**Background**

Indoor cats get bored, and their owners want a toy that plays by itself while they are busy. We sell pet products online under our own brand. We want a motorised floor toy: a dome from which a toy mouse darts out of six openings round the side. It travels by parcel in its own carton. Toys in this class mostly come back because they arrive broken, or because they stop for good once a cat has held the mouse.

**Goals**

- The mouse appears at the six openings in an order that the cat cannot learn. It hides completely, then comes at least 40 mm clear of the opening's edge.
- About one dart a second on fresh cells.
- 15 hours of play from one set of household cells, at 6 V and no more than 2 W in play.
- It stops by itself after 15 minutes. A squeak can be switched off.
- The owner changes a worn mouse by hand. It stays on in play.

**Constraints**

- Body at most 280 mm across and 150 mm high; at most 1.1 kg with cells.
- A cat with a paw on the toy lifts the mouse with up to 15 N for a moment, or holds it fast while the toy runs. Neither may do damage.
- It stays standing when pushed sideways with 5 N at the height of the openings.
- It lives on floors with hair, litter grit and the odd splash of water.
- The cells are reachable only with a tool, and cells put in backwards do no harm.
- The packed toy survives a 1 m drop.
- 200,000 a year.

The maker is a general toy and small-appliance factory. It has plastics moulding, blow moulding, thermoforming, metal pressing, die casting, textile cutting and sewing, printing and electronics assembly, with the usual suppliers of motors, springs, fasteners and cells.

The designer's answer:

## One mouse for six openings

Six mice with six drives would be the direct answer. A mouse that a cat takes seriously is about 50 mm long and 27 mm wide. Six of them side by side cannot come nearer the centre than 23 mm (13.5 / tan 30°), so their drives would have to share that core. One mouse has to serve all the ports.

It must come out, withdraw and change direction. A turret with a radial slide does this with two motors, and must know its angle before it lets the mouse out. I choose a crank on the centre line with a free wand hinged to its end. The turning crank flings the wand outward, fixed funnels steer the mouse into a port, and the crank pulls it back. One motor does everything, and reversing it at random times breaks up the order.

## Stroke, ports and dome

The ports are 39 mm across, centred 87 mm above the floor. The dome leans inward there, so a port's lower lip lies 106 mm from the centre line and its upper lip 76 mm. The nose must therefore reach 146 mm. It must also withdraw past the dividers between the funnels, which begin at 61 mm. That asks for 85 mm of stroke. A 47 mm crank gives 94 mm: with the nose 105 mm from the hinge, it travels from 58 to 152 mm.

The body comes out at 250 mm across and 134 mm high.

## Steering without a second motor

The mouse runs in a chamber 42 mm high, whose six funnels close in at 19° a side to 38 mm sleeves. The nose is bare nylon, because fur would drag on the walls. It meets a wall at an estimated 63° at most, so it slides up to a friction of 0.5 (tan 27°). It runs 3 mm below the port's axis. In that lower half the sleeve's bore is 0.5 mm inside the port's edge, so the nose meets no step on its way out.

The chamber splits at port height, so that each half leaves its mould without slides. The dividers' feet are cut back to 56 mm radius; the crank sweeps 53.5 mm.

## When the cat lifts the mouse

The cat may lift the mouse by its nose, 105 mm from the hinge. The wand is glass-filled nylon, an upright oval that deepens from 5.5 mm at the mouse to 11 mm at the hinge. At the mouse's collar the stress is 15 × 60 / 11.9 mm³ = 76 MPa, and at the eye 36 MPa, against about 110 MPa for moist material. An oval 4.4 mm deep at the collar would see 118 MPa (15 × 60 / 7.6) and could break. The eye is 22 mm long, so its 0.2 mm of play lets the nose droop by only 1 mm.

With the wand square to the crank, the same lift twists the arm by 1,575 N mm. A plain acetal channel would see 47 MPa of shear, and acetal yields at about 37. Two crosses of 1.2 mm ribs close the channel; I estimate 56 MPa of equivalent stress against 65 MPa, still to be tested.

With the wand in line, the lever about the drive shaft is 152 mm. The acetal shaft then sees 44 MPa at its 7 mm section under the clutch flange.

## When the cat holds the mouse

A 130-size 6 V motor gives 0.8 mN m at about 6,500 rpm. Three stages of 4, 5.17 and 3.5 to 1 make 72.3 to 1, so the crank turns at 90 rpm with 0.04 N m at 70% efficiency. That is 0.86 N at the hinge. Swinging the estimated 11 g of wand and mouse round takes at most 0.12 N (0.011 × 0.127 × 9.4²), and the rest is for friction.

If 15 N came square across the crank in a jerk, it would put 0.7 N m into the train, or 42 N on one tooth of the last wheel, about what moist nylon yields at. So the last wheel is loose on the shaft, and a spring of 7 to 8 N presses its six ridges into a flange. It should click over at about 0.075 N m, though friction spreads this from 0.05 to 0.11.

The first stage is a crown wheel, so the motor can lie flat under the chamber. Nylon and acetal wheels alternate. The last stage has module 0.8 teeth, which keep most of their depth in mesh when the shaft moves through its play.

## Cells for 15 hours

The motor's 0.54 W at 45% efficiency takes 1.2 W, or 0.2 A. Fifteen hours need 3 Ah, more than an AA cell's 2.5 Ah or so. Four D cells weigh about 560 g and would bring the toy to 1.2 kg. Four C cells hold 7.8 Ah and weigh 270 g. They lie in two rows in the base, where they also steady the toy. The door has two tabs and a screw into a brass insert.

The main board carries a resettable fuse, a transistor against reversed cells, the motor bridge and a small controller that checks the cells' voltage and times runs and pauses. Two tactile switches sit behind the power and sound buttons. The speaker faces down over a grille, out of the dirt.

## Grit and water

The chamber's floor is closed, and a rim 1.5 mm high surrounds the shaft's collar. It holds back at least 15 ml (56 mm radius × 1.5 mm, and more in the funnels), which the owner tips out of a port.

## What 200,000 a year asks of the shapes

Nearly every plastic piece is injection moulded, with 0.5 to 1° of draft on most bosses and ribs. Dome, base, door and guide are ABS; polystyrene also shines, but cracks more easily in a dropped parcel. The dome's leaning wall lets core and cavity meet in the ports, so only the button holes need a slide. Contacts are stamped from nickel-plated steel. Feet, ears and the strip behind the buttons are die cut.

The mouse is a 1.5 mm nylon shell in two welded parts, covered with two panels of plush. The eyes are printed on the panels and the ears sewn to them, before the panels are glued to the shell and sewn together. Motor, speaker, switches, plugs, pins and screws are bought.

## Assembly, wiring and service

The gearbox closes first and is screwed under the guide floor. Crank, wand and lid follow, and the guide stands on three legs on the base. Nine wires run beneath it, none across a moving joint, and each lead has its own size of plug. With the crank turned in, the dome goes straight down and takes six screws from below. The rubber feet cover these screws and must be peeled off for service.

The mouse clicks onto a barbed fork through a port. The owner steadies the stem with a finger.

## Check against the brief

The model doesn't yet have the light sensor, the radii at two sharp corners or the padded carton that this list calls for.

- **Openings and order:** six ports. The order is to be tested with real fur; the mouse may repeat or skip a port, or stall on a divider until the motor reverses.
- **Hiding and reach:** reach is met, 46 mm past the lower lip where 40 is asked. Hiding is met while the crank turns, as the nose withdraws 18 mm behind the upper lip, but missed in some pauses: nothing stops the crank at a set angle, so the mouse can be left outside. A light sensor in the guide lid must see the wand folded back over the shaft, so that each timed run ends there. Its place, its wires past the chamber to the main board, and how it tells the wand from the crank beneath have still to be worked out; the motor's coasting is to be tested.
- **Pace:** about 1.3 darts a second, if a change of port takes 420° of crank as I expect. To be tested. Below about 400° a second the mouse may trail unseen, and worn cells come close to that.
- **Power:** 1.2 W running and about 1.8 W while the clutch slips, at 6 V. The speaker can add 0.5 W, which would then make 2.3 W, so the firmware must squeak only while the motor rests. To be tested.
- **15 hours:** uses 38% of the cells' capacity. To be tested, because falling voltage slows the crank.
- **15-minute stop and squeak:** the circuit provides for both; the firmware is still to be written and tested.
- **Changing the mouse:** by hand, but nothing parks the mouse outside, and at 1.3 darts a second the power button can't be timed to stop it there. The owner must catch the mouse, while the clutch slips, and then press the button; whether the bare tip can be caught too, to fit the first mouse, is to be tested. I estimate 9 N on and 30 N off, to be tested. Glued eyes and ears could be chewed off, and a cat or child could choke on them, so the eyes are printed on the plush and the ears are sewn on. The ears are still to be pull-tested.
- **Size:** met, 250 by 134 mm of the 280 by 150 allowed.
- **Mass:** met by estimate, 0.9 kg against 1.1 kg.
- **15 N lift:** with the pull at the nose, the worst place, plain stresses are below strength in wand (76 of 110 MPa), crank (56 of 65) and shaft (44 of 65). The corners where the wand enters the collar and under the clutch flange are drawn sharp; they need a radius, and their peak stress has still to be worked out. In the 5.5 mm deep socket between crank and shaft the pressure reaches about 53 MPa (6 × 2,280 / (8.6 × 5.5²)) if the screw gives no help. To be tested with a pull at the nose, together with the gearbox's two mounting screws, which are not worked out.
- **Held mouse:** to be tested. The clutch's low limit is close to running torque, and its high limit is close to the motor's stall on worn cells. So the spring must be matched to the friction measured, and the controller must cut the current if the motor stalls.
- **5 N push:** met. Toward the cells, its weakest side, it tips at 8.8 N × 66 / 87 = 6.7 N.
- **Grit and splashes:** the chamber's floor holds at least 15 ml, but water can also run through the 0.5 mm gap between sleeves and dome toward the boards. Hair can wind round the hinge and the shaft, which are reached only with feet, dome and lid off. Both are to be tested.
- **Cells:** the screwed door meets the tool rule. Reversal protection is to be tested for a whole set put in backwards. If a single cell is reversed, the other three would drive current through it, and it could leak. So the controller reads the voltage before each run and stays asleep below 4 V: with one cell reversed even new cells give only 3.2 V (2 × 1.6), while worn ones the right way round give 4.8 V (4 × 1.2). To be tested with each cell reversed in turn.
- **1 m drop:** to be tested, once the carton and its padding are designed; the model doesn't have them yet. The mouse is packed off its wand. The power button can stop the crank anywhere, so the packer must see that the bare tip is inside; at full reach it stands about 20 mm out.
- **Deep carpet:** open. It will muffle the speaker, whose grille is 2 mm above the floor. The buyer has still to say whether the squeak must be heard there; if so, the speaker must move up to the dome's wall.

design.py (build123d, millimetres) builds the pieces and their assembly, and ends with product, the parts list, where each made piece names the folder of its shop programs. Its other words: bodies: what moves as one, the first standing still; joins: how the copies of a body hold; joints: a tree, each at 0 in the pose drawn; stops: copies that meet at the end of a range; couples: gears, screws, belts and cables; followers: pushed along until they touch; cables: drawn only; order: each copy with the way it comes from, and how far; show: about six seconds of the product at work; pushed: stays until it is moved on; yearly: how many are made in a year; spec: the ratings, loads, sizes and flows of such a product; turn: leaves its place by turning; drives: what moves each axis; tools: tool points with their payload. Part 1 of 2:

FILE: design.py
"""Pop-up cat toy: a motor turns a crank, whose free wand darts a mouse out of the six ports of a dome."""

import functools
import math

from build123d import *


DRAFT, RIB_DRAFT = 1, 0.5

# Dome
DOME_R, DOME_TOP, RIM_Z, DOME_WALL = 125, 134, 2, 2.5
SKIRT_LEAN, SKIRT_Z, CROWN_R = 8, 79, 70  # handles of the profile: up the skirt, and across the crown
PORT_D, SLEEVE_D, PORT_Z, PORT_LIP = 39, 38, 87, 1.3
PORT_ANGLES = range(30, 390, 60)
DOME_GAP, SLEEVE_GAP = 0.3, 0.5  # to the base and to the sleeves

# Thread-forming screws: diameter, length, pilot, clearance hole, boss
BIG_D, BIG_L, BIG_PILOT, BIG_HOLE, BIG_BOSS = 2.9, 9.5, 2.3, 3.4, 6.2
SMALL_D, SMALL_L, SMALL_PILOT, SMALL_HOLE, SMALL_BOSS = 2.2, 6.5, 1.75, 2.6, 5
SOCKET_D, SOCKET_DEPTH = 7, 1.5  # where a boss nests in a pillar or leg

# Base, on six feet that cover the dome's screws
WALL, RIB = 2, 1.2
BASE_TOP, LIP_TOP, RIB_TOP = RIM_Z + WALL, 7, 7
BASE_R = DOME_R - DOME_WALL - DOME_GAP
FOOT_D, FOOT_T, FOOT_R = 15, 3, 110
FOOT_ANGLES = [side * a for a in (30, 84, 138) for side in (1, -1)]
PILLAR_D, PILLAR_BORE, PILLAR_TOP = 11.4, 7.6, 34
LEG_R, LEG_ANGLES, LEG_FOOT = 79, (0, 120, 240), 22
SPEAKER_D, SPEAKER_H, SPEAKER_AT, SPEAKER_Z, GRILLE_D = 28, 5, (34, 52), BASE_TOP + 1.5, 3.5  # face down over a grille, where no dirt falls in

# Battery well for four C cells (IEC R14), and its door
CELL_D, CELL_L, CELL_PIP_D, CELL_PIP = 26.2, 50, 6.5, 1.5
WELL_X, WELL_W, WELL_L, WELL_ROOF = -54, 56, 109, 31.6  # width and length at the roof
ROW_PITCH, DOOR_RIB, CRADLES = 28.4, 1, (-38, -12, 12, 38)
INNER_ROW, OUTER_ROW = WELL_X + ROW_PITCH / 2, WELL_X - ROW_PITCH / 2
CELL_Z = BASE_TOP + DOOR_RIB + CELL_D / 2
DOOR_W, DOOR_L, DOOR_GAP = 66, 122, 0.3
DOOR_HINGE, DOOR_EDGE = WELL_X + DOOR_W / 2, WELL_X - DOOR_W / 2
TAB_Y, TAB_W, TAB_REACH = 41, 14, 2.5
LUG_X, LUG_W, LUG_TOP, SCOOP_W, SCOOP_END = -97, 12, 6.6, 22, -110
INSERT_D, INSERT_L = 4, 4  # M3 heat-set insert

# Contacts
STRIP_T, PLATE_W, PLATE_DROP = 0.5, 16, 9
PLATE_RISE = WELL_ROOF - CELL_Z
PIP_D, PIP_H = 4, 1.2
TAG_W, TAG_L, TAG_HOLE, BRIDGE_TAG = 4, 4.5, 1.6, 6  # tags, folded over on the well's roof
TAG_FLAT = WALL - STRIP_T + 0.75 * math.pi * STRIP_T + TAG_L
PLATE_Y = WELL_L / 2 - STRIP_T
CELL_Y = PLATE_Y - PIP_H  # the tip of a row's plus pole
CELL_SPRING_D, CELL_SPRING_WIRE, CELL_SPRING_FREE = 8, 0.7, 12.3
CELL_SPRING_L = PLATE_Y + CELL_Y - 2 * CELL_L

# Power and sound buttons, low in the rear of the dome
BUTTON_D, BUTTON_Y, BUTTON_Z, BUTTON_PLAY = 8, 8, 15, 0.4
CAP_SEAT, CAP_L, CAP_FLANGE_D, CAP_FLANGE_T, CAP_STEM = 119.4, 4.6, 11.5, 1.2, 3.2
CAP_GAP = 0.6  # free travel, so that no scatter of dome, base and board holds a switch down
CAP_TRAVEL = 1.5  # up to the retainer, so that the switch always clicks before the flange lands there
CAP_DISH = 0.35
RETAINER_W, RETAINER_H, RETAINER_T, RETAINER_NOTCH = 32, 12, 0.5, 3.8  # a strip behind the flanges keeps the caps in the dome
RETAINER_X = CAP_SEAT - CAP_FLANGE_T - CAP_TRAVEL - RETAINER_T  # its back
SWITCH_W, SWITCH_BODY, SWITCH_H, SWITCH_TRAVEL = 6, 3.5, 5, 0.25  # 6 x 6 x 5 tactile switch
KEYS_L, KEYS_H, KEYS_Z, PCB_T = 40, 16, 15, 1.6  # button board
KEYS_X = CAP_SEAT - CAP_STEM - CAP_GAP - SWITCH_H - PCB_T  # its back
KEYS_TOP, KEYS_BOSS_X = KEYS_Z + KEYS_H / 2, KEYS_X - BIG_BOSS / 2 - 0.3
KEYS_PADS = [(x, -5.5) for x in (-13.2, -9.6, -6)]

# Main board and its leads
BOARD_L, BOARD_W, BOARD_AT = 56, 42, (36, 10, 10)
BOARD_HOLES = [(-24, -17), (24, -17), (24, 17), (-24, 13)]  # one stands in, so that it fits one way only
# JST sockets: place, poles, pitch, length, width, height, and the body's offset from the pins
HEADERS = {"battery": ((-22, 0), 2, 2.5, 7.4, 5.8, 7, 0.5), "motor": ((-10, 16), 2, 2, 5.9, 4.5, 6, 0.55),
           "speaker": ((13, 16), 2, 1.5, 4.5, 3.5, 4.5, 0.45), "button": ((22, -6), 3, 2, 7.9, 4.5, 6, 0.55)}
WIRE_D, COMB_X, COMB_Y, COMB_D, COMB_PITCH = 1.1, -30, 38, 2.5, 3.5  # three pegs on the well's roof pinch the battery lead

# Guide: a chamber with six funnels, split at the height of the ports
# The nose meets a funnel's wall at 63 degrees at most, and slides up to a friction of 0.5; withdrawn, it passes the dividers with 3 to spare
THROAT, FUNNEL_ANGLE, FUNNEL_START = 87, 19, 36
FLOOR, CEILING, FLANGE_R, SWEEP_R = 22, 20, 87, 56
LID_SCREW_R, LID_SCREW_ANGLES, LID_BOSS_L = 78, (60, 180, 300), 10
LEG_D, LEG_BORE = 13, 9.4

# Gearbox, about the drive shaft at the height of the motor's axis, with the motor toward +x
MODULE, SHIFT, BACKLASH, PRESSURE = 0.5, 0.3, 0.12, math.radians(20)
OUTPUT_MODULE = 0.8  # the last stage is coarse, so that it stays in mesh when the drive shaft is pushed through its play
MOTOR_TEETH, CROWN_TEETH, PINION_TEETH, MIDDLE_TEETH, OUTPUT_TEETH = 10, 40, 12, 62, 42
MIDDLE_X = OUTPUT_MODULE * (PINION_TEETH + OUTPUT_TEETH) / 2
CROWN_X = MIDDLE_X + MODULE * (PINION_TEETH + MIDDLE_TEETH) / 2
CROWN_BOTTOM, CROWN_ROOT, CROWN_TIP, CROWN_TOP, CROWN_BAND = -4.9, -3.3, -2.25, 2.2, (9.7, 11.2)
MIDDLE_BOTTOM, MIDDLE_FACE, MIDDLE_TOP = -1.3, 1.7, 7.2
OUTPUT_BOTTOM, OUTPUT_TOP, END_PLAY = 3, 7, 0.3
PIN_D, PIN_L, PIN_Z, GEAR_BORE = 2, 18, -8.5, 2.14
MOTOR_X, MOTOR_D, MOTOR_FLATS, MOTOR_L, MOTOR_SHAFT, MOTOR_SHAFT_L = CROWN_X + 18, 20, 15, 25, 2, 9.5  # 130 can
MOTOR_NOSE_D, MOTOR_TAIL_D, MOTOR_TAG_Y, MOTOR_TAG_BACK, MOTOR_TAG_END = 6, 10, 3, 22.5, 12
PINION_L = 5
CASE_WALL, CASE_UP, CASE_DOWN, CASE_W, CASE_ANGLE = 1.5, 11, 9.5, 40, 90
CASE_Z = PORT_Z - FLOOR - WALL - CASE_UP - 0.5
BULKHEAD, CASE_END = MOTOR_X - 0.2, MOTOR_X + MOTOR_L + 0.2 + CASE_WALL
CASE_SCREWS = [(x, side * y) for x, y in ((-4, CASE_W / 2 + 3), (MOTOR_X + MOTOR_L / 2, 15)) for side in (1, -1)]
CASE_PEGS, CASE_MOUNTS, MOUNT_T = [(8, -22.5), (48, 22.5)], [(22, 25), (22, -25)], 2.5
COLLAR_D, COLLAR_TOP = 13, 15
SHAFT_D, JOURNAL_D, SHAFT_FLATS, SHAFT_END, SHAFT_SHOULDER, SHAFT_TOP = 7, 9, 6.5, -5.9, 15.5, 21
CLUTCH_D, DETENTS, DETENT_BAND, DETENT_H, DETENT_W, DETENT_FLANK = 20, 6, (6.5, 9.5), 0.6, 3, 30
SEAT_TOP, SEAT_FLANGE, SEAT_END, SEAT_D, SEAT_WEB = -5, -6.5, -10, 9, -7.4
CLUTCH_SPRING_D, CLUTCH_SPRING_WIRE, CLUTCH_SPRING_FREE = 9, 0.7, 14
RUN = 0.2  # play of moulded bearings
RATIO = CROWN_TEETH / MOTOR_TEETH * MIDDLE_TEETH / PINION_TEETH * OUTPUT_TEETH / PINION_TEETH

# Crank and wand
THROW, CRANK_W, CRANK_H, POST_D, POST_FOOT_D = 47, 13, 7.5, 7, 10
CRANK_HOLLOW, CRANK_CROSSES = CRANK_W - 2 * WALL - 0.4, 2  # crossed ribs in the arm, which a cat twists when it lifts the mouse off dead centre
CRANK_Z, WAND_Z = CASE_Z + SHAFT_SHOULDER, 85
EYE_D, EYE_BELOW, EYE_ABOVE = 10.6, 9, 13  # a long eye, so that its play lets the nose droop by 1 only
STEM_W, STEM_H, STEM_ROOT_H = 4, 5.5, 11  # an upright oval that deepens toward the eye, against a cat that lifts the mouse by its nose
POST_TOP = WAND_Z + EYE_ABOVE + END_PLAY
KEY_W, KEY_H, KEY_L, KEY_CORNER, KEY_PLAY = 5.2, 4.6, 8, 1.1, 0.13  # in the collar: it takes the bending, and its cut lower corners let the mouse on upright only
FORK_W, FORK_T, FORK_L, FORK_NOSE, FORK_SLIT = 4.8, 2.4, 12, 3.4, 2
FORK_BARB, FORK_FLANK, FORK_PLAY = 0.7, 55, 0.1  # on with about 9 N, off with about 30 N; no end play
CRANK_ANGLE, WAND_SWING, HOUSING_ANGLE = 210, 10, 60  # the buttons face the rear

# One dart while the motor runs on one way, from a port to the next: the crank's and the free wand's angles to the first port's axis
DART = [(0, 0), (45, -30), (65, -33), (100, -35), (150, -12), (210, 29), (295, 91), (330, 96), (360, 92), (390, 80), (420, 60)]

# Mouse: a hard shell under the fur, from its rump toward its nose: place, half width, belly, back
LURE_D, LURE_START, MOUSE_START = 10, 45, 55
MOUSE = [(0, 3.8, -3.8, 3.8), (3, 6.5, -6.7, 7.6), (7, 9.6, -9.4, 12.1), (13, 11.9, -11, 15.4), (20, 12.4, -11.4, 16.2),
         (27, 11.7, -11.1, 15), (33, 10.2, -10.1, 12.2), (39, 7.7, -8.2, 7.9), (43.5, 4.6, -5.5, 3.8), (47, 1.5, -2.5, 0.5)]
FUR_T, SHELL_T, SEAM_ROW, LAP_L, LAP_KEY = 1, 1.5, 4, 2, 3  # collar and head are welded at a keyed lap
NECK_D, SEAM = 2 * MOUSE[0][1], MOUSE[SEAM_ROW][0]
NOSE_D, NOSE_R, NOSE_FLANK, NOSE_TIP, NOSE_Z = 5.8, 1.5, 40, 50, -1  # bare, so that nylon slides on the funnels, and over the fur's edge
EAR = [(9, 0, 1.5), (0.5, 5.5, 7), (-7.5, 4, 2.5), (-4, -6, 5)]  # corners and their radii
EAR_T, EAR_AT, EAR_ROLL = 1, 27.5, 19


# ---------------------------------------------------------------- features

def peg(d, z0, z1, draft=0.0, mode=Mode.ADD):
    """A round boss or hole, d across at z0, that narrows toward z1 by its draft."""
    ends = [d / 2, d / 2 - abs(z1 - z0) * math.tan(math.radians(draft))][::1 if z1 > z0 else -1]
    with Locations((0, 0, (z0 + z1) / 2)):
        Cone(*ends, abs(z1 - z0), mode=mode) if draft else Cylinder(d / 2, abs(z1 - z0), mode=mode)


def hole(d, z0, z1, draft=0.0):
    peg(d, z0, z1, draft, Mode.SUBTRACT)


def pilot(d, z0, z1):
    """A cored hole for a thread-forming screw that enters at z0; it is d across where the screw bites."""
    hole(d + 0.08, z0, z1, RIB_DRAFT)


def lead_in(d, z, way, size=0.4):
    """The chamfer at the mouth of a hole that runs from z up (way 1) or down (-1)."""
    hole(d + 2 * size, z, z + way * (size + 0.1), 45)


def pad(sketch, z0, z1, draft=0.0, mode=Mode.ADD):
    """A sketch raised from z0 to z1; it narrows on the way by its draft."""
    prism = Solid.extrude(Pos(0, 0, z0) * sketch.face(), (0, 0, z1 - z0))
    if draft:
        sides = [face for face in prism.faces() if abs(face.normal_at().Z) < 0.5]
        prism = prism.draft(sides, Plane((0, 0, z0), z_dir=(0, 0, z1 - z0)), draft)
    add(prism, mode=mode)


def pocket(sketch, z0, z1, draft=0.0):
    pad(sketch, z0, z1, draft, Mode.SUBTRACT)


def rect(x, y, length, width, radius=0.0, angle=0.0):
    """A rectangle about (x, y), turned about the origin by angle."""
    with BuildSketch(mode=Mode.PRIVATE) as sketch:
        RectangleRounded(length, width, radius) if radius else Rectangle(length, width)
    return Rot(0, 0, angle) * Pos(x, y) * sketch.sketch_local


def outline(points):
    return Face(Wire.make_polygon(points))


def tongue(x0, x1, width):
    """A strip from x0 that ends in a half round at x1."""
    centre = x1 - math.copysign(width / 2, x1 - x0)
    with BuildSketch(mode=Mode.PRIVATE) as sketch:
        with BuildLine():
            Polyline((centre, width / 2), (x0, width / 2), (x0, -width / 2), (centre, -width / 2))
            ThreePointArc((centre, -width / 2), (x1, 0), (centre, width / 2))
        make_face()
    return sketch.sketch_local


def double_d(d, flats):
    with BuildSketch(mode=Mode.PRIVATE) as sketch:
        Circle(d / 2)
        Rectangle(d + 1, flats, mode=Mode.INTERSECT)
    return sketch.sketch_local


def polar(r, angle):
    return r * math.cos(math.radians(angle)), r * math.sin(math.radians(angle))


def ring_of(r, angles):
    return [polar(r, a) for a in angles]


def turned(points):
    """A solid of revolution about z from (radius, z) corners."""
    with BuildPart(mode=Mode.PRIVATE) as part:
        revolve(Plane.XZ * outline(points), Axis.Z)
    return part.part


# ---------------------------------------------------------------- housing

@functools.cache
def dome_body(inset=0.0):
    """All that lies inside the dome's skin, less inset."""
    r, top = DOME_R - inset, DOME_TOP - inset
    with BuildPart(mode=Mode.PRIVATE) as part:
        with BuildSketch(Plane.XZ):
            with BuildLine():
                Bezier((r, RIM_Z), (r - SKIRT_LEAN, SKIRT_Z - 0.6 * inset), (CROWN_R - 0.6 * inset, top), (0, top))
                Polyline((0, top), (0, RIM_Z), (r, RIM_Z))
            make_face()
        revolve(axis=Axis.Z)
    return part.part


def port_place(angle):
    """z runs outward along a port's axis, from the dome's centre line."""
    return Rot(0, 0, angle) * Pos(0, 0, PORT_Z) * Rot(0, 90, 90)


def button_place(side):
    return Pos(0, side * BUTTON_Y, BUTTON_Z) * Rot(0, 90, 0)


@functools.cache
def dome_fittings():
    """Screw bosses with their ties, the ribs that the buttons' flanges rest on, and the angles and stop for their retainer"""
    with BuildPart(mode=Mode.PRIVATE) as part:
        with Locations(*ring_of(FOOT_R, FOOT_ANGLES)):
            peg(BIG_BOSS, PILLAR_TOP, PORT_Z - 20, -RIB_DRAFT)
        for angle in FOOT_ANGLES:
            pad(rect(FOOT_R + 5, 0, 7, 1.5, angle=angle), PORT_Z - 25, PILLAR_TOP + SOCKET_DEPTH + 1, RIB_DRAFT)
        with Locations(*ring_of(FOOT_R, FOOT_ANGLES)):
            pilot(BIG_PILOT, PILLAR_TOP, PORT_Z - 15)
        for y in (side * BUTTON_Y + way * (BUTTON_D / 2 + 1.1) for side in (1, -1) for way in (1, -1)):
            pad(rect(CAP_SEAT + 2.5, y, 5, RIB), BUTTON_Z - 3, BUTTON_Z + 15)
        low, high = BUTTON_Z - RETAINER_H / 2, BUTTON_Z + RETAINER_H / 2
        for side in (1, -1):
            corners = [(0, -1.8), (0, 0.5), (7, 0.5), (7, 1.5), (-1, 1.5), (-1, -1.8)]
            pad(outline([(RETAINER_X + u - 0.1, side * (RETAINER_W / 2 + v)) for u, v in corners]), low, low + 36, -RIB_DRAFT)
        pad(rect(RETAINER_X + 3, 0, 6, 1), high, high + 20, -RIB_DRAFT)
    return part.part


def make_dome():
    with BuildPart() as part:
        add(dome_body())
        with Locations(*map(port_place, PORT_ANGLES)):
            hole(PORT_D, 50, DOME_R)
        fillet([e for e in part.faces().sort_by(SortBy.AREA)[-1].edges() if e.bounding_box().min.Z > PORT_Z - PORT_D and e.bounding_box().max.Z < DOME_TOP - 5], PORT_LIP)
        add(dome_body(DOME_WALL), mode=Mode.SUBTRACT)
        add(dome_fittings() & dome_body(DOME_WALL - 1))
        with Locations(button_place(1), button_place(-1)):
            hole(BUTTON_D + BUTTON_PLAY, CAP_SEAT - 1, DOME_R)
    return part.part


def well_section(z, grow=0.0):
    """The well's outline at a height; grow gives the outside of its walls."""
    spread = 2 * ((WELL_ROOF - z) * math.tan(math.radians(DRAFT)) + grow)
    return rect(WELL_X, 0, WELL_W + spread, WELL_L + spread, 1 + grow)


def contact_keeper(x, side, end):
    """An angle on the well's end wall that takes one edge of a contact plate."""
    corners = [(0.15, 1), (1.6, 1), (1.6, -2.4), (-1.5, -2.4), (-1.5, -1), (0.15, -1)]
    return outline([(x + side * (PLATE_W / 2 + u), end * (WELL_L / 2 + v)) for u, v in corners])


def make_base():
    bosses = [(BOARD_AT[0] + x, BOARD_AT[1] + y) for x, y in BOARD_HOLES]
    with BuildPart() as part:
        # plate with its lip, and ribs against warping
        peg(2 * BASE_R, RIM_Z, LIP_TOP, 7)
        hole(2 * (BASE_R - WALL - 0.2), LIP_TOP, BASE_TOP, DRAFT)
        for angle in FOOT_ANGLES[:4]:
            pad(rect(FOOT_R / 2 + 4, 0, FOOT_R - 8, RIB, angle=angle), BASE_TOP, RIB_TOP)
        for angle in LEG_ANGLES[1:]:
            pad(rect((BASE_R + 60) / 2, 0, BASE_R - 63, RIB, angle=angle), BASE_TOP, RIB_TOP - 0.5)
        pad(rect(KEYS_BOSS_X / 2 + 4, 0, KEYS_BOSS_X - 8, RIB), BASE_TOP, RIB_TOP)
        pad(rect(-17, 0, 18, RIB), BASE_TOP, RIB_TOP)
        peg(18.5, BASE_TOP, RIB_TOP)
        hole(18.5 - 2 * RIB, BASE_TOP, RIB_TOP)
        # battery well, the door's rebate, its finger scoop and its screw boss
        pad(rect(WELL_X, 0, DOOR_W + 2 * WALL, DOOR_L + 2 * WALL, 3), BASE_TOP, BASE_TOP + WALL)
        pad(well_section(BASE_TOP, WALL), BASE_TOP, WELL_ROOF + WALL, DRAFT)
        pad(tongue(DOOR_EDGE + 3.5, SCOOP_END - WALL, SCOOP_W + 2 * WALL), BASE_TOP, LUG_TOP + WALL, 2)
        with Locations((LUG_X, 0)):
            peg(2 * INSERT_D, LUG_TOP + WALL, LUG_TOP + INSERT_L + 3, DRAFT)
            hole(INSERT_D, LUG_TOP, LUG_TOP + INSERT_L + 1.5)
        pocket(rect(WELL_X, 0, DOOR_W, DOOR_L, 1), RIM_Z, BASE_TOP)
        pocket(tongue(DOOR_EDGE + 1, SCOOP_END, SCOOP_W), RIM_Z, LUG_TOP, 2)
        pocket(well_section(BASE_TOP), BASE_TOP, WELL_ROOF, DRAFT)
        for side in (1, -1):
            pocket(rect(DOOR_HINGE - 2, side * TAB_Y, 9, TAB_W + 1), BASE_TOP, BASE_TOP + 3)
        pad(rect(WELL_X, 0, 1.6, WELL_L - 10), WELL_ROOF, BASE_TOP + 4, RIB_DRAFT)
        for y in CRADLES:
            pad(rect(WELL_X, y, WELL_W + 1.5, RIB), WELL_ROOF, CELL_Z - 2, RIB_DRAFT)
        with Locations(*[Pos(x, 0, 0) * Rot(90, 0, 0) for x in (INNER_ROW, OUTER_ROW)]):
            add(extrude(Rot(0, 0, 90) * tongue(BASE_TOP + 5, CELL_Z + CELL_D / 2 + 0.15, CELL_D + 0.3), CRADLES[-1] + 2, both=True, mode=Mode.PRIVATE), mode=Mode.SUBTRACT)
        for x, side in ((INNER_ROW, 1), (OUTER_ROW, -1)):
            for way, end in ((side, -1), (side, 1), (-side, 1)):
                pad(contact_keeper(x, way, end), WELL_ROOF, CELL_Z - 1, RIB_DRAFT)
        for x, end in ((INNER_ROW, 1), (OUTER_ROW, 1), (WELL_X + BRIDGE_TAG, -1)):
            pocket(rect(x, end * (WELL_L / 2 - 0.55), TAG_W + 0.6, 1.1), WELL_ROOF, WELL_ROOF + WALL)
        # pillars for the dome's screws, whose mouths the feet cover
        with Locations(*ring_of(FOOT_R, FOOT_ANGLES)):
            peg(FOOT_D + 3.5, BASE_TOP, BASE_TOP + 1)
            peg(PILLAR_D, BASE_TOP, PILLAR_TOP + SOCKET_DEPTH, DRAFT)
            hole(FOOT_D + 0.6, RIM_Z, FOOT_T)
            hole(PILLAR_BORE, FOOT_T, PILLAR_TOP - WALL, DRAFT)
            hole(BIG_HOLE, PILLAR_TOP - WALL, PILLAR_TOP)
            hole(SOCKET_D + 0.8, PILLAR_TOP + SOCKET_DEPTH, PILLAR_TOP, 15)
        # bosses for the guide's legs and the boards, slots for the button board
        with Locations(*ring_of(LEG_R, LEG_ANGLES)):
            peg(BIG_BOSS, LEG_FOOT, BASE_TOP, -RIB_DRAFT)
            pilot(BIG_PILOT, LEG_FOOT, BASE_TOP + 2)
        with Locations(*bosses):
            peg(SMALL_BOSS, BOARD_AT[2], BASE_TOP, -DRAFT)
            pilot(SMALL_PILOT, BOARD_AT[2], BASE_TOP)
        with Locations((KEYS_BOSS_X, 0)):
            peg(BIG_BOSS, KEYS_TOP + 0.2, BASE_TOP, -RIB_DRAFT)
            pilot(BIG_PILOT, KEYS_TOP + 0.2, BASE_TOP + 2)
        for side in (1, -1):
            pad(rect(KEYS_X + PCB_T / 2, side * (KEYS_L / 2 - 0.2), 6, 4), BASE_TOP, KEYS_TOP - 3, RIB_DRAFT)
        pocket(rect(KEYS_X + PCB_T / 2, 0, PCB_T + 0.45, KEYS_L + 0.6), KEYS_TOP - 3, KEYS_TOP - KEYS_H, RIB_DRAFT)
        with Locations(*[(COMB_X, COMB_Y + k * COMB_PITCH) for k in (-1, 0, 1)]):
            peg(COMB_D, WELL_ROOF + WALL, WELL_ROOF + WALL + 4, DRAFT)
        # the speaker's seat and grille
        with Locations(SPEAKER_AT):
            peg(SPEAKER_D + 3.2, BASE_TOP, SPEAKER_Z + 2.5, DRAFT)
            hole(SPEAKER_D + 0.3, SPEAKER_Z + 2.5, SPEAKER_Z)
            hole(SPEAKER_D - 2, SPEAKER_Z, BASE_TOP)
            with Locations((0, 0), *ring_of(5, range(0, 360, 60)), *ring_of(10, range(15, 360, 30))):
                hole(GRILLE_D, RIM_Z, BASE_TOP)
    return part.part


def make_battery_door():
    hinge, edge = DOOR_HINGE - DOOR_GAP, DOOR_EDGE + DOOR_GAP
    with BuildPart() as part:
        pad(rect(WELL_X, 0, DOOR_W - 2 * DOOR_GAP, DOOR_L - 2 * DOOR_GAP, 1), RIM_Z, BASE_TOP)
        for k in range(-3, 4):
            pad(rect(WELL_X + k * ROW_PITCH / 4, 0, RIB, WELL_L - 10), BASE_TOP, BASE_TOP + DOOR_RIB)
        for side in (1, -1):
            pad(rect(hinge - WALL / 2, side * TAB_Y, WALL, TAB_W), BASE_TOP, BASE_TOP + 1.9)
            pad(rect(hinge + TAB_REACH / 2, side * TAB_Y, TAB_REACH, TAB_W), BASE_TOP + 0.1, BASE_TOP + 1.9)
        pad(rect(edge - 0.7, 0, 2.4, LUG_W), RIM_Z, LUG_TOP - WALL)
        pad(tongue(edge + 0.5, LUG_X - LUG_W / 2, LUG_W), LUG_TOP - WALL, LUG_TOP)
        with Locations((LUG_X, 0)):
            hole(BIG_HOLE, LUG_TOP - WALL, LUG_TOP)
    return part.part


def make_foot():
    with BuildPart() as part:
        peg(FOOT_D, 0, FOOT_T)
    return part.part


def make_button_cap():
    dish_r = ((BUTTON_D / 2 - 1) ** 2 + CAP_DISH ** 2) / (2 * CAP_DISH)
    with BuildPart() as part:
        peg(BUTTON_D, 0, CAP_L, RIB_DRAFT)
        fillet(part.edges().sort_by(Axis.Z)[-1], 0.8)
        with Locations((0, 0, CAP_L - CAP_DISH + dish_r)):
            Sphere(dish_r, mode=Mode.SUBTRACT)
        peg(CAP_FLANGE_D, -CAP_FLANGE_T, 0)
        hole(BUTTON_D - 2.4, -CAP_FLANGE_T, CAP_L - 1.4, DRAFT)
        peg(2.6, CAP_L - 1.4, -CAP_STEM, DRAFT)
        chamfer(part.edges().sort_by(Axis.Z)[0], CAP_TRAVEL - CAP_GAP)  # the switch pushes the cap out by it as the dome comes down
    return part.part


def retainer_corners():
    """The strip's outline, with a notch for each cap's stem, as corners with their radii."""
    x, y, notch = RETAINER_W / 2, RETAINER_H / 2, RETAINER_NOTCH / 2
    right = [(x, -y, 1), (x, y, 1), (BUTTON_Y + notch, y, 1), (BUTTON_Y + notch, -notch, 1), (BUTTON_Y - notch, -notch, 1), (BUTTON_Y - notch, y, 1)]
    return right + [(-u, v, radius) for u, v, radius in right[::-1]]


def make_button_retainer():
    with BuildPart() as part:
        pad(rounded(retainer_corners()), 0, RETAINER_T)
    return part.part


# ---------------------------------------------------------------- guide

@functools.cache
def chamber(grow=0.0):
    """The room that the mouse moves in, about the height of the ports; grow gives the outside of its walls."""
    slope = math.radians(FUNNEL_ANGLE)
    r, throat = SLEEVE_D / 2 + grow, THROAT + grow * math.tan(slope / 2)
    funnel = turned([(0, FUNNEL_START), (r + (throat - FUNNEL_START) * math.tan(slope), FUNNEL_START), (r, throat), (r, DOME_R), (0, DOME_R)])
    with BuildPart(mode=Mode.PRIVATE) as part:
        peg(2.5 * FUNNEL_START, -FLOOR - grow, CEILING + grow)
        with Locations(*[Rot(0, 0, a) * Rot(0, 90, 0) for a in PORT_ANGLES]):
            add(funnel)
        pad(rect(0, 0, 3 * DOME_R, 3 * DOME_R), -FLOOR - grow, CEILING + grow, mode=Mode.INTERSECT)
        peg(2 * (SWEEP_R + grow), -FLOOR - grow, -FLOOR / 4, -DRAFT)  # the dividers' feet are cut back for the crank
    return part.part


def guide_shell(side):
    """The walls and the flange of the half above (1) or below (-1) the split, trimmed to the dome."""
    with BuildPart(mode=Mode.PRIVATE) as part:
        add(chamber(WALL))
        split(bisect_by=Plane.XY, keep=Keep.TOP if side > 0 else Keep.BOTTOM)
        peg(2 * FLANGE_R, 0, side * WALL)
        add(chamber(), mode=Mode.SUBTRACT)
        add(Pos(0, 0, -PORT_Z) * dome_body(DOME_WALL + SLEEVE_GAP), mode=Mode.INTERSECT)
    return part.part


def case_mounts():
    return [(Rot(0, 0, CASE_ANGLE) * Pos(x, y)).position for x, y in CASE_MOUNTS]


def make_guide_floor():
    foot, mount = LEG_FOOT - PORT_Z, CASE_Z + MOUNT_T - PORT_Z
    with BuildPart() as part:
        add(guide_shell(-1))
        with Locations(*ring_of(LEG_R, LEG_ANGLES)):
            peg(LEG_D, -WALL, foot - SOCKET_DEPTH, DRAFT)
            hole(LEG_BORE, 0, foot + WALL, DRAFT)
            hole(BIG_HOLE, foot, foot + WALL)
            hole(SOCKET_D + 0.8, foot - SOCKET_DEPTH, foot, 15)
        with Locations(*ring_of(LID_SCREW_R, LID_SCREW_ANGLES)):
            peg(BIG_BOSS, -LID_BOSS_L, -WALL, -DRAFT)
            pilot(BIG_PILOT, 0, -LID_BOSS_L)
        with Locations(*case_mounts()):
            peg(BIG_BOSS, mount, -FLOOR - WALL, -DRAFT)
            pilot(BIG_PILOT, mount, -FLOOR - WALL)
        # a rim round the gearbox's collar keeps grit and spills on the closed floor, from which they tip out of a port
        peg(COLLAR_D + 3, -FLOOR, CASE_Z + COLLAR_TOP - PORT_Z, 5)
        hole(COLLAR_D + 0.3, -FLOOR - WALL, 0)
        lead_in(COLLAR_D + 0.3, -FLOOR - WALL, 1)
    return part.part


def make_guide_lid():
    with BuildPart() as part:
        add(guide_shell(1))
        with Locations(*ring_of(LEG_R, LEG_ANGLES)):
            peg(LEG_BORE - 0.6, 0, -2, 4)
            hole(LEG_BORE - 3, -2, WALL)
        with Locations(*ring_of(LID_SCREW_R, LID_SCREW_ANGLES)):
            hole(BIG_HOLE, 0, WALL)
        pocket(rect(-FLANGE_R, 0, 6, 8, 1), 0, WALL)  # clears the scar of the floor's gate
    return part.part


# ---------------------------------------------------------------- gearbox

def involute(angle):
    return math.tan(angle) - angle


def half_tooth(teeth, shift, r, module=MODULE):
    """Half the angle that a tooth takes up at a radius, in radians, before backlash."""
    base = module * teeth / 2 * math.cos(PRESSURE)
    return (math.pi / 2 + 2 * shift * math.tan(PRESSURE)) / teeth + involute(PRESSURE) - involute(math.acos(min(base / r, 1)))


def gear(teeth, shift, turn=0.0, module=MODULE):
    """An involute spur gear with a tooth at turn (in pitches) from +x."""
    pitch_r = module * teeth / 2
    root, tip = pitch_r + module * (shift - 1.25), pitch_r + module * (shift + 1)
    start = max(root, pitch_r * math.cos(PRESSURE))

    def spot(k, side, r):
        return polar(r, (k + turn) * 360 / teeth + side * math.degrees(half_tooth(teeth, shift, r, module) - BACKLASH / 4 / pitch_r))

    edges = []
    for k in range(teeth):
        for side in (-1, 1):
            edges.append(Edge.make_three_point_arc(*[spot(k, side, r) for r in (start, (2 * start + tip) / 3, tip)]))
            if start > root:
                edges.append(Edge.make_line(spot(k, side, root), spot(k, side, start)))
        edges += [Edge.make_line(spot(k, -1, tip), spot(k, 1, tip)), Edge.make_line(spot(k, 1, root), spot(k + 1, -1, root))]
    return Face(Wire(edges))


def crown_tooth(r):
    """The section of a crown tooth at a radius: the rack that rolls on the motor's pinion there."""
    rolling = r * MOTOR_TEETH / CROWN_TEETH
    lean = math.tan(math.acos(MODULE * MOTOR_TEETH / 2 * math.cos(PRESSURE) / rolling))
    half = rolling * (math.pi / MOTOR_TEETH - half_tooth(MOTOR_TEETH, SHIFT, rolling)) - BACKLASH / 2
    return Wire.make_polygon([(r, side * (half - (z + rolling) * lean), z) for side, z in ((1, CROWN_ROOT), (1, CROWN_TIP), (-1, CROWN_TIP), (-1, CROWN_ROOT))])


def detent(play=0.0):
    """One ridge of the overload clutch; its shallow flanks keep the slipping torque from following the friction far."""
    half, high, (r0, r1) = DETENT_W / 2 + play, DETENT_H + play, DETENT_BAND
    crest = half - high / math.tan(math.radians(DETENT_FLANK))
    section = [(r0 - 4 * play, y, OUTPUT_TOP + z) for y, z in ((half, 0), (crest, high), (-crest, high), (-half, 0))]
    return Solid.extrude(outline(section), (r1 - r0 + 20 * play, 0, 0))


def make_motor_pinion():
    with BuildPart() as part:
        pad(gear(MOTOR_TEETH, SHIFT), 0, PINION_L)
        hole(MOTOR_SHAFT - 0.08, 0, PINION_L)  # pressed on the knurled shaft
        lead_in(MOTOR_SHAFT - 0.08, 0, 1, 0.3)
        lead_in(MOTOR_SHAFT - 0.08, PINION_L, -1, 0.3)
    return part.part


def make_crown_wheel():
    with BuildPart() as part:
        peg(2 * CROWN_BAND[1] + 0.6, CROWN_BOTTOM, CROWN_ROOT)
        with PolarLocations(0, CROWN_TEETH, 180 / CROWN_TEETH):
            add(Solid.make_loft([crown_tooth(r) for r in CROWN_BAND], ruled=True))
        pad(gear(PINION_TEETH, SHIFT, 0.5), CROWN_ROOT, CROWN_TOP)
        hole(GEAR_BORE, CROWN_BOTTOM, CROWN_TOP)
        lead_in(GEAR_BORE, CROWN_BOTTOM, 1, 0.3)
    return part.part


def make_middle_wheel():
    with BuildPart() as part:
        pad(gear(MIDDLE_TEETH, -SHIFT), MIDDLE_BOTTOM, MIDDLE_FACE)
        hole(MODULE * MIDDLE_TEETH - 5, MIDDLE_FACE, MIDDLE_FACE - 1.4)
        pad(gear(PINION_TEETH, SHIFT, 0.5, OUTPUT_MODULE), MIDDLE_FACE - 1.4, MIDDLE_TOP)
        hole(GEAR_BORE, MIDDLE_BOTTOM, MIDDLE_TOP)
        lead_in(GEAR_BORE, MIDDLE_BOTTOM, 1, 0.3)
    return part.part


def make_output_wheel():
    with BuildPart() as part:
        pad(gear(OUTPUT_TEETH, -SHIFT, 0, OUTPUT_MODULE), OUTPUT_BOTTOM, OUTPUT_TOP)
        hole(OUTPUT_MODULE * OUTPUT_TEETH - 7, OUTPUT_BOTTOM, OUTPUT_TOP - WALL)
        peg(SHAFT_D + 4.5, OUTPUT_BOTTOM, OUTPUT_TOP - WALL)
        with PolarLocations(0, DETENTS):
            add(detent())
        hole(SHAFT_D + RUN, OUTPUT_BOTTOM, OUTPUT_TOP)
        lead_in(SHAFT_D + RUN, OUTPUT_TOP, -1)
    return part.part


def make_drive_shaft():
    with BuildPart() as part:
        peg(SHAFT_D, OUTPUT_TOP, SHAFT_END, RIB_DRAFT)
        peg(CLUTCH_D, OUTPUT_TOP, OUTPUT_TOP + WALL)
        peg(JOURNAL_D, OUTPUT_TOP + WALL, SHAFT_SHOULDER, RIB_DRAFT)
        pad(double_d(JOURNAL_D - 0.4, SHAFT_FLATS), SHAFT_SHOULDER, SHAFT_TOP, RIB_DRAFT)
        chamfer(part.faces().sort_by(Axis.Z)[-1].edges(), 0.4)
        with PolarLocations(0, DETENTS):
            add(detent(0.04), mode=Mode.SUBTRACT)
        pilot(BIG_PILOT, SHAFT_TOP, OUTPUT_TOP + WALL)
        pilot(BIG_PILOT, SHAFT_END, OUTPUT_TOP - 1)
    return part.part


def make_spring_seat():
    with BuildPart() as part:
        peg(SEAT_D + 1.3, SEAT_FLANGE, SEAT_TOP)
        peg(SEAT_D, SEAT_FLANGE, SEAT_END, RIB_DRAFT)
        chamfer(part.edges().sort_by(Axis.Z)[0], 0.4)
        hole(SHAFT_D - 0.1, SHAFT_END, SEAT_TOP)
        hole(BIG_HOLE, SEAT_WEB, SHAFT_END)
        hole(6, SEAT_END, SEAT_WEB)
    return part.part


def case_outline(inset=0.0):
    with BuildSketch(mode=Mode.PRIVATE) as sketch:
        with Locations(((BULKHEAD - CASE_W / 2) / 2, 0)):
            RectangleRounded(BULKHEAD + CASE_W / 2 - 2 * inset, CASE_W - 2 * inset, 5 - inset)
    return sketch.sketch_local


def motor_bay(inset=0.0):
    length = CASE_END - BULKHEAD + CASE_WALL
    return rect(CASE_END - length / 2, 0, length - 2 * inset, MOTOR_D + 0.8 + 2 * (CASE_WALL - inset), 2 - inset)


def ear(x, y, width):
    """A lug from the case's side wall out round a screw or peg."""
    wall = (CASE_W if x < MOTOR_X else MOTOR_D + 0.8 + 2 * CASE_WALL) / 2
    return Pos(x, 0) * Rot(0, 0, math.copysign(90, y)) * tongue(wall - 1, abs(y) + width / 2, width)


def case_shell(side, depth):
    """The tub of one case half, with the motor's cradle."""
    floor = side * (depth - CASE_WALL)
    with BuildPart(mode=Mode.PRIVATE) as part:
        pad(case_outline(), 0, side * depth, DRAFT)
        pad(motor_bay(), 0, side * depth, DRAFT)
        pocket(case_outline(CASE_WALL), 0, floor, DRAFT)
        pocket(motor_bay(CASE_WALL), 0, floor, DRAFT)
        for x in (4, 16):
            pad(rect(MOTOR_X + x, 0, RIB, 14), floor, side * (MOTOR_FLATS / 2 + 0.1))
        for x, d in ((MOTOR_X, MOTOR_NOSE_D), (CASE_END, MOTOR_TAIL_D)):
            with Locations(Pos(x, 0, 0) * Rot(0, 90, 0)):
                hole(d + 0.1, -2.5, 1)
    return part.part


def make_upper_case():
    ceiling = CASE_UP - CASE_WALL
    with BuildPart() as part:
        add(case_shell(1, CASE_UP))
        peg(COLLAR_D, CASE_UP, COLLAR_TOP, RIB_DRAFT)
        peg(COLLAR_D, ceiling, OUTPUT_TOP + WALL + END_PLAY)
        hole(JOURNAL_D + RUN, OUTPUT_TOP + WALL, COLLAR_TOP, RIB_DRAFT)
        lead_in(JOURNAL_D + RUN, OUTPUT_TOP + WALL + END_PLAY, 1)
        for x, top in ((MIDDLE_X, MIDDLE_TOP), (CROWN_X, CROWN_TOP)):
            with Locations((x, 0)):
                peg(SMALL_BOSS - 0.3, top + END_PLAY, ceiling, -DRAFT)
                hole(PIN_D + 0.18, top, PIN_Z + PIN_L + 0.4, RIB_DRAFT)
                lead_in(PIN_D + 0.18, top + END_PLAY, 1, 0.3)
        for places, width, height, d in ((CASE_SCREWS, SMALL_BOSS, 6, SMALL_PILOT), (CASE_PEGS, SMALL_BOSS, WALL, 2.1), (CASE_MOUNTS, 8, MOUNT_T, BIG_HOLE)):
            for x, y in places:
                pad(ear(x, y, width), 0, height, DRAFT)
            with Locations(*places):
                hole(d + 0.08, 0, height, RIB_DRAFT)
    return part.part


def make_lower_case():
    floor = CASE_WALL - CASE_DOWN
    with BuildPart() as part:
        add(case_shell(-1, CASE_DOWN))
        peg(SEAT_D + 2 * CASE_WALL, floor, SEAT_FLANGE)
        hole(SEAT_D + RUN, -CASE_DOWN, SEAT_FLANGE)
        lead_in(SEAT_D + RUN, SEAT_FLANGE, -1, 0.15)
        for x, bottom in ((MIDDLE_X, MIDDLE_BOTTOM), (CROWN_X, CROWN_BOTTOM)):
            with Locations((x, 0)):
                peg(SMALL_BOSS - 0.3, bottom, floor, -DRAFT)
                hole(PIN_D - 0.03, PIN_Z, bottom)  # a push fit; the upper case shuts the pin in
                lead_in(PIN_D - 0.03, bottom, -1, 0.3)
        for x, y in CASE_SCREWS + CASE_PEGS:
            pad(ear(x, y, SMALL_BOSS), 0, -CASE_WALL, DRAFT)
        with Locations(*CASE_SCREWS):
            hole(SMALL_HOLE, -CASE_WALL, 0)
        with Locations(*CASE_PEGS):
            peg(2.05, 0, WALL, 3)
        pocket(rect(MOTOR_X + MOTOR_TAG_BACK, 0, 4, 12, 1), -CASE_DOWN, floor)  # window for the motor's tags
    return part.part


# ---------------------------------------------------------------- crank, wand and mouse

def crank_pockets():
    """What the crossed ribs leave of the arm's hollow."""
    bay = (THROW - CRANK_W) / CRANK_CROSSES
    with BuildSketch(mode=Mode.PRIVATE) as sketch:
        Rectangle(THROW - CRANK_W, CRANK_HOLLOW)
        with GridLocations(bay, 0, CRANK_CROSSES, 1):
            for side in (1, -1):
                Rectangle(math.hypot(bay, CRANK_HOLLOW), RIB, rotation=side * math.degrees(math.atan2(CRANK_HOLLOW, bay)), mode=Mode.SUBTRACT)
        fillet(sketch.vertices(), WALL / 4)
    return (Pos(THROW / 2, 0) * sketch.sketch_local).faces()


def make_crank():
    socket, shoulder, top = SHAFT_TOP - SHAFT_SHOULDER, WAND_Z - EYE_BELOW - CRANK_Z, POST_TOP - CRANK_Z
    with BuildPart() as part:
        pad(rect(THROW / 2, 0, THROW + CRANK_W, CRANK_W, CRANK_W / 2 - 0.01), 0, CRANK_H, 2)
        fillet(part.faces().sort_by(Axis.Z)[-1].edges(), 1)
        for face in crank_pockets():
            pocket(face, 0, socket, DRAFT)
        pocket(double_d(JOURNAL_D - 0.25, SHAFT_FLATS + 0.12), 0, socket, RIB_DRAFT)
        hole(BIG_HOLE, socket, CRANK_H)
        with Locations((THROW, 0)):
            peg(POST_FOOT_D, CRANK_H, shoulder, DRAFT)
            peg(POST_D, shoulder, top, RIB_DRAFT)
            hole(CRANK_HOLLOW, 0, socket, 2)
            hole(3.2, socket, top - BIG_L - 1, RIB_DRAFT)
            pilot(BIG_PILOT, top, top - BIG_L - 1)
        chamfer(part.faces().sort_by(Axis.Z)[-1].outer_wire().edges(), 0.3)
    return part.part


def key_section(play=0.0):
    """Across the wand's key, with y upward."""
    x, y = KEY_W / 2 + play, KEY_H / 2 + play
    right = [(x - KEY_CORNER - 0.2, -y), (x - 0.05, KEY_CORNER - y), (x, 0), (x - 0.1, y)]
    return outline(right + [(-u, v) for u, v in right[::-1]])


def make_wand():
    half, root, slope = FORK_W / 2, LURE_START + KEY_L, math.tan(math.radians(FORK_FLANK))
    barb, tip = root + FORK_L - FORK_PLAY / slope, root + FORK_L + FORK_NOSE
    prong = [(root, half), (barb, half), (barb + FORK_BARB / slope, half + FORK_BARB), (barb + 1, half + FORK_BARB), (tip, half - 0.3)]
    with BuildPart() as part:
        peg(EYE_D, 0, EYE_ABOVE, DRAFT)
        peg(EYE_D, 0, -EYE_BELOW, DRAFT)
        for x, height in ((0, STEM_ROOT_H), (LURE_START, STEM_H)):
            with BuildSketch(Plane.YZ.offset(x)):
                Ellipse(STEM_W / 2, height / 2)
        loft()
        extrude(Plane.YZ.offset(LURE_START) * key_section(), KEY_L, dir=(1, 0, 0))
        pad(outline(prong + [(x, -y) for x, y in prong[::-1]]), -FORK_T / 2, FORK_T / 2)
        pocket(tongue(tip + 1, root + 0.3, FORK_SLIT), -FORK_T, FORK_T)
        hole(POST_D + RUN, -EYE_BELOW, EYE_ABOVE, RIB_DRAFT)
        lead_in(POST_D + RUN, -EYE_BELOW, 1)
    return part.part


def mouse_rows(skin=0.0):
    """The shell's sections with a skin on them; a negative skin gives the room inside."""
    rows = []
    for k, row in enumerate(MOUSE):
        before, after = MOUSE[max(k - 1, 0)], MOUSE[min(k + 1, len(MOUSE) - 1)]
        slopes = [(b - a) / (after[0] - before[0]) for a, b in zip(before[1:], after[1:])]
        rows.append((row[0], *(v + side * skin * math.hypot(1, slope) for v, slope, side in zip(row[1:], slopes, (1, -1, 1)))))
    return rows


def seam_row(x, skin):
    """The section at the seam, moved to x."""
    return (x, *mouse_rows(skin)[SEAM_ROW][1:])


def flank(x, half, belly, back, side=1):
    """Half an oval, from the belly round one side to the back."""
    high = (back - belly) / 2
    points = [(x, side * y * half, belly + high + z * high) for y, z in ring_of(1, range(-90, 91, 15))]
    return Edge.make_spline(points, [(0, side * half * math.pi, 0), (0, -side * half * math.pi, 0)], parameters=[k / 12 for k in range(13)], scale=False)


def half_oval(row):
    return Wire([flank(*row), Edge.make_line((row[0], 0, row[3]), (row[0], 0, row[2]))])


def ovals(rows, ruled=False):
    return Solid.make_loft([Wire([flank(*row), flank(*row, -1)]) for row in rows], ruled)


def along_mouse(solid):
    """A solid built along z with y upward, laid along the mouse."""
    return Plane.YZ * solid


def collar_barrel():
    """The collar's outside, behind the fur; the fur's edge lies sunk in front of it."""
    with BuildPart(mode=Mode.PRIVATE) as part:
        peg(LURE_D, LURE_START - MOUSE_START, 0)
        fillet(part.edges().sort_by(Axis.Z)[0], 1)
    return along_mouse(part.part)


def collar_socket():
    """The room for the wand's key and fork, up to the shoulder that the barbs catch behind"""
    mouth = LURE_START - MOUSE_START
    with BuildPart(mode=Mode.PRIVATE) as part:
        pad(key_section(KEY_PLAY), mouth, mouth + KEY_L, RIB_DRAFT)
        pad(key_section(KEY_PLAY + 0.3), mouth, mouth + 0.4, 40)
        pad(rect(0, 0, FORK_W + 2 * FORK_PLAY, FORK_T + 2 * FORK_PLAY), mouth + KEY_L + FORK_L, mouth + KEY_L, -RIB_DRAFT)
    return along_mouse(part.part)


def lap(key):
    """The inner half of the shell's wall behind the seam, with a gap for the key in the belly."""
    ring = ovals([seam_row(SEAM - LAP_L, -SHELL_T / 2 - 0.05), seam_row(SEAM, -SHELL_T / 2)], True)
    return ring - Pos(SEAM - 2 * LAP_L, -key / 2, MOUSE[SEAM_ROW][2]) * Solid.make_box(3 * LAP_L, key, 2 * SHELL_T)


def rump_room():
    """The hollow of the rump, round the tube that holds the fork"""
    with BuildPart(mode=Mode.PRIVATE) as tube:
        peg(NECK_D, MOUSE[1][0], LURE_START + KEY_L + FORK_L - MOUSE_START, RIB_DRAFT)
    rows = mouse_rows(-SHELL_T)
    bottom = [a + (b - a) / 8 for a, b in zip(rows[1], rows[2])]
    return ovals([bottom, *rows[2:SEAM_ROW], seam_row(SEAM - LAP_L, -SHELL_T - 0.05), rows[SEAM_ROW]], True) + lap(LAP_KEY) - along_mouse(tube.part)


def head_room():
    """The hollow of the head"""
    return ovals([seam_row(SEAM - LAP_L, -SHELL_T), *mouse_rows(-SHELL_T)[SEAM_ROW + 1:-1]], True)


def nose():
    start, (run, rise) = MOUSE[-1][0], polar(NOSE_R, 90 - NOSE_FLANK)
    blend = NOSE_TIP - NOSE_R + run
    shoulder = blend - (NOSE_D / 2 - rise) / math.tan(math.radians(NOSE_FLANK))
    with BuildPart(mode=Mode.PRIVATE) as part:
        with BuildSketch():
            with BuildLine():
                Polyline((NOSE_TIP, 0), (start, 0), (start, NOSE_D / 2), (shoulder, NOSE_D / 2), (blend, rise))
                RadiusArc((blend, rise), (NOSE_TIP, 0), NOSE_R)
            make_face()
        revolve(axis=Axis.X)
    return Pos(0, 0, NOSE_Z) * part.part


def make_lure_collar():
    """The collar and the mouse's rump are one piece."""
    with BuildPart() as part:
        add(ovals(MOUSE))
        split(bisect_by=Plane.YZ.offset(SEAM), keep=Keep.BOTTOM)
        add(collar_barrel())
        add(rump_room(), mode=Mode.SUBTRACT)
        add(collar_socket(), mode=Mode.SUBTRACT)
    return part.part


def make_mouse_core():
    """The mouse's head and nose."""
    with BuildPart() as part:
        add(ovals(MOUSE))
        split(bisect_by=Plane.YZ.offset(SEAM), keep=Keep.TOP)
        add(nose())
        add(lap(LAP_KEY + 0.3))
        add(head_room(), mode=Mode.SUBTRACT)
    return part.part

@functools.cache
def make_left_fur():
    sections = []
    for outer, inner in zip(mouse_rows(FUR_T), MOUSE):
        hems = [Edge.make_line((outer[0], 0, outer[k]), (outer[0], 0, inner[k])) for k in (2, 3)]
        sections.append(Wire([flank(*outer), flank(*inner), *hems]))
    with BuildPart() as part:
        add(Solid.make_loft(sections))
    return part.part


def make_right_fur():
    with BuildPart() as part:
        add(mirror(make_left_fur(), Plane.XZ, mode=Mode.PRIVATE))
    return part.part


def on_fur(x, roll, side):
    """A place on the fur, roll degrees above the flank: z points out of it, x toward the nose."""
    def spot(at):
        rows = mouse_rows(FUR_T)
        a, b = next((a, b) for a, b in zip(rows, rows[1:]) if at <= b[0])
        half, belly, back = (u + (v - u) * (at - a[0]) / (b[0] - a[0]) for u, v in zip(a[1:], b[1:]))
        y, z = polar(1, roll)
        return Vector(at, side * half * y, (belly + back) / 2 + (back - belly) / 2 * z)
    along, y, z = (spot(x + 3) - spot(x - 3)).normalized(), *polar(1, roll)
    out = Vector(0, side * y, z)
    return Location(Plane(spot(x), x_dir=along, z_dir=out - along * out.dot(along)))


def make_ear():
    with BuildPart() as part:
        pad(rounded(EAR), -EAR_T / 2, EAR_T / 2)
    return part.part


# ---------------------------------------------------------------- contacts and boards

def plate_corners(width, tag_x, tag_l):
    """A contact's flat outline about the cells' axis, as corners with their radii."""
    half, left, right = width / 2, tag_x - TAG_W / 2, tag_x + TAG_W / 2
    return [(-half, -PLATE_DROP, 1), (half, -PLATE_DROP, 1), (half, PLATE_RISE, 1.5), (right, PLATE_RISE, 0), (right, PLATE_RISE + tag_l, 0),
            (left, PLATE_RISE + tag_l, 0), (left, PLATE_RISE, 0), (-half, PLATE_RISE, 1.5)]


def rounded(corners):
    with BuildSketch(mode=Mode.PRIVATE) as sketch:
        add(outline([c[:2] for c in corners]))
        for x, y, radius in corners:
            if radius:
                fillet(sketch.vertices().sort_by_distance((x, y, 0))[0], radius)
    return sketch.sketch_local


def contact(width, pips, tag_x, folded):
    """A plate with embossed pips; its tag is folded over after it has gone through the roof."""
    knee = PLATE_RISE + WALL - STRIP_T
    with BuildPart() as part:
        pad(rounded(plate_corners(width, tag_x, knee - PLATE_RISE if folded else TAG_FLAT)), -STRIP_T, 0)
        with Locations(*[(x, 0) for x in pips]):
            peg(PIP_D + 2 * PIP_H, 0, PIP_H, 45)
            hole(PIP_D + 2 * PIP_H, -STRIP_T, PIP_H - STRIP_T, 45)
        if folded:
            revolve(part.faces().sort_by(Axis.Y)[-1], Axis((0, knee, STRIP_T), (1, 0, 0)), 90)
            pad(rect(tag_x, knee + 1.5 * STRIP_T, TAG_W, STRIP_T), STRIP_T, STRIP_T + TAG_L)
        with Locations(Pos(tag_x, knee, STRIP_T + TAG_L - TAG_W / 2) * Rot(90, 0, 0) if folded else Pos(tag_x, PLATE_RISE + TAG_FLAT - TAG_W / 2)):
            hole(TAG_HOLE, -3 * STRIP_T, 0)
    return part.part


def make_terminal(folded=True):
    return contact(PLATE_W, [0], 0, folded)


def make_bridge(folded=True):
    return contact(ROW_PITCH + PLATE_W, [ROW_PITCH / 2, -ROW_PITCH / 2], -BRIDGE_TAG, folded)


def coil(d, wire, length):
    with BuildPart(mode=Mode.PRIVATE) as part:
        peg(d, 0, length)
        hole(d - 2 * wire, 0, length)
    return part.part


def make_cell_spring():
    return coil(CELL_SPRING_D, CELL_SPRING_WIRE, CELL_SPRING_L)


def make_clutch_spring():
    return coil(CLUTCH_SPRING_D, CLUTCH_SPRING_WIRE, OUTPUT_BOTTOM - SEAT_TOP)


def make_main_board():
    with BuildPart() as part:
        pad(rect(0, 0, BOARD_L, BOARD_W, 2), 0, PCB_T)
        with Locations(*BOARD_HOLES):
            hole(2.7, 0, PCB_T)
    return part.part


def make_button_board():
    with BuildPart() as part:
        pad(rect(0, 0, KEYS_L, KEYS_H, 1), 0, PCB_T)
    return part.part


# ---------------------------------------------------------------- bought parts

def screw(d, length, head_d, head_h, point=True, washer=0.0):
    """A cross-recessed pan head screw; washer is the diameter of a flange under its head."""
    tip = [(0, -length), (0.1 * d, -length), (d / 2, 0.8 * d - length)] if point else [(0, -length), (0.4 * d, -length), (d / 2, 0.12 * d - length)]
    flange = [(washer / 2, 0), (washer / 2, 0.6), (head_d / 2, 0.6)] if washer else [(head_d / 2, 0)]
    with BuildPart() as part:
        add(turned([*tip, (d / 2, 0), *flange, (head_d / 2, head_h), (0, head_h)]))
        fillet(part.edges().sort_by(Axis.Z)[-1], 0.4 * head_h)
        for angle in (0, 90):
            pocket(rect(0, 0, 0.52 * head_d, 0.12 * head_d, angle=angle), head_h, 0.45 * head_h)
    return part.part


def make_insert():
    return coil(INSERT_D, 0.5, -INSERT_L)


def make_gear_pin():
    with BuildPart() as part:
        peg(PIN_D, 0, PIN_L)
        chamfer(part.edges().filter_by(GeomType.CIRCLE), 0.2)
    return part.part


def make_motor_can():
    """Shaft along +z from the front face; the flats face x, and the solder tags stand out of one."""
    with BuildPart() as part:
        pad(Rot(0, 0, 90) * double_d(MOTOR_D, MOTOR_FLATS), -MOTOR_L, 0)
        peg(MOTOR_NOSE_D, 0, 1.6)
        peg(MOTOR_TAIL_D, -MOTOR_L - 2, -MOTOR_L)
        with Locations(*[(-MOTOR_TAG_END + 2.5, side * MOTOR_TAG_Y, -MOTOR_TAG_BACK) for side in (1, -1)]):
            Box(5, 2, 0.4)
        hole(MOTOR_SHAFT + 0.06, -MOTOR_L - 1, 1.6)
        hole(13, -19.2, -2.8)
    return part.part


def make_motor_rotor():
    with BuildPart() as part:
        peg(MOTOR_SHAFT, -MOTOR_L - 0.8, MOTOR_SHAFT_L)
        peg(12.4, -19, -3)
    return part.part


def make_capacitor():
    """A ceramic disc whose two leads lie on the motor's tags."""
    with BuildPart() as part:
        with Locations((-4.5, 0, 0.25)):
            Cylinder(3, 2.2)
        with Locations(*[(-1.25, side * (MOTOR_TAG_Y - 0.5), 0.25) for side in (1, -1)]):
            Box(6.5, 0.5, 0.5)
    return part.part


def make_cell():
    with BuildPart() as part:
        peg(CELL_D, 0, CELL_L - CELL_PIP)
        fillet(part.edges().filter_by(GeomType.CIRCLE), 1)
        peg(CELL_PIP_D, CELL_L - CELL_PIP, CELL_L)
    return part.part


def make_speaker():
    r = SPEAKER_D / 2
    return turned([(0, -1.5), (5, -1.5), (r - 1.2, -0.5), (r - 1.2, 0), (r, 0), (r, -2.2), (r - 2, -3), (7.5, -3), (7.5, -SPEAKER_H), (0, -SPEAKER_H)])


def make_switch_body():
    with BuildPart() as part:
        pad(rect(0, 0, SWITCH_W, SWITCH_W), 0, SWITCH_BODY)
        hole(3.6, SWITCH_BODY - 0.4, SWITCH_BODY)
        hole(4.6, SWITCH_BODY - 1 - SWITCH_TRAVEL, SWITCH_BODY - 0.4)
    return part.part


def make_switch_plunger():
    with BuildPart() as part:
        peg(3.5, SWITCH_BODY - 1, SWITCH_H)
        peg(4.4, SWITCH_BODY - 1, SWITCH_BODY - 0.4)
    return part.part


def plug_outline(name, play=0.0):
    """A plug's section, with the rib that keys it."""
    _, poles, pitch, length, width, height, offset = HEADERS[name]
    x, y = length / 2 - 0.6 + play, width / 2 - 0.6 + play
    return outline([(u, v - offset) for u, v in [(-x, -y), (x, -y), (x, y), (0.5 + play, y), (0.5 + play, y + 0.3), (-0.5 - play, y + 0.3), (-0.5 - play, y), (-x, y)]])


def make_socket(name):
    _, poles, pitch, length, width, height, offset = HEADERS[name]
    with BuildPart() as part:
        pad(rect(0, -offset, length, width), 0, height)
        pocket(plug_outline(name, 0.02), 1.5, height)
    return part.part


def make_plug(name):
    _, poles, pitch, length, width, height, offset = HEADERS[name]
    with BuildPart() as part:
        pad(plug_outline(name), 1.5, height + 0.2)
        pad(rect(0, -offset, length, width - 0.6), height + 0.2, height + 2)
    return part.part
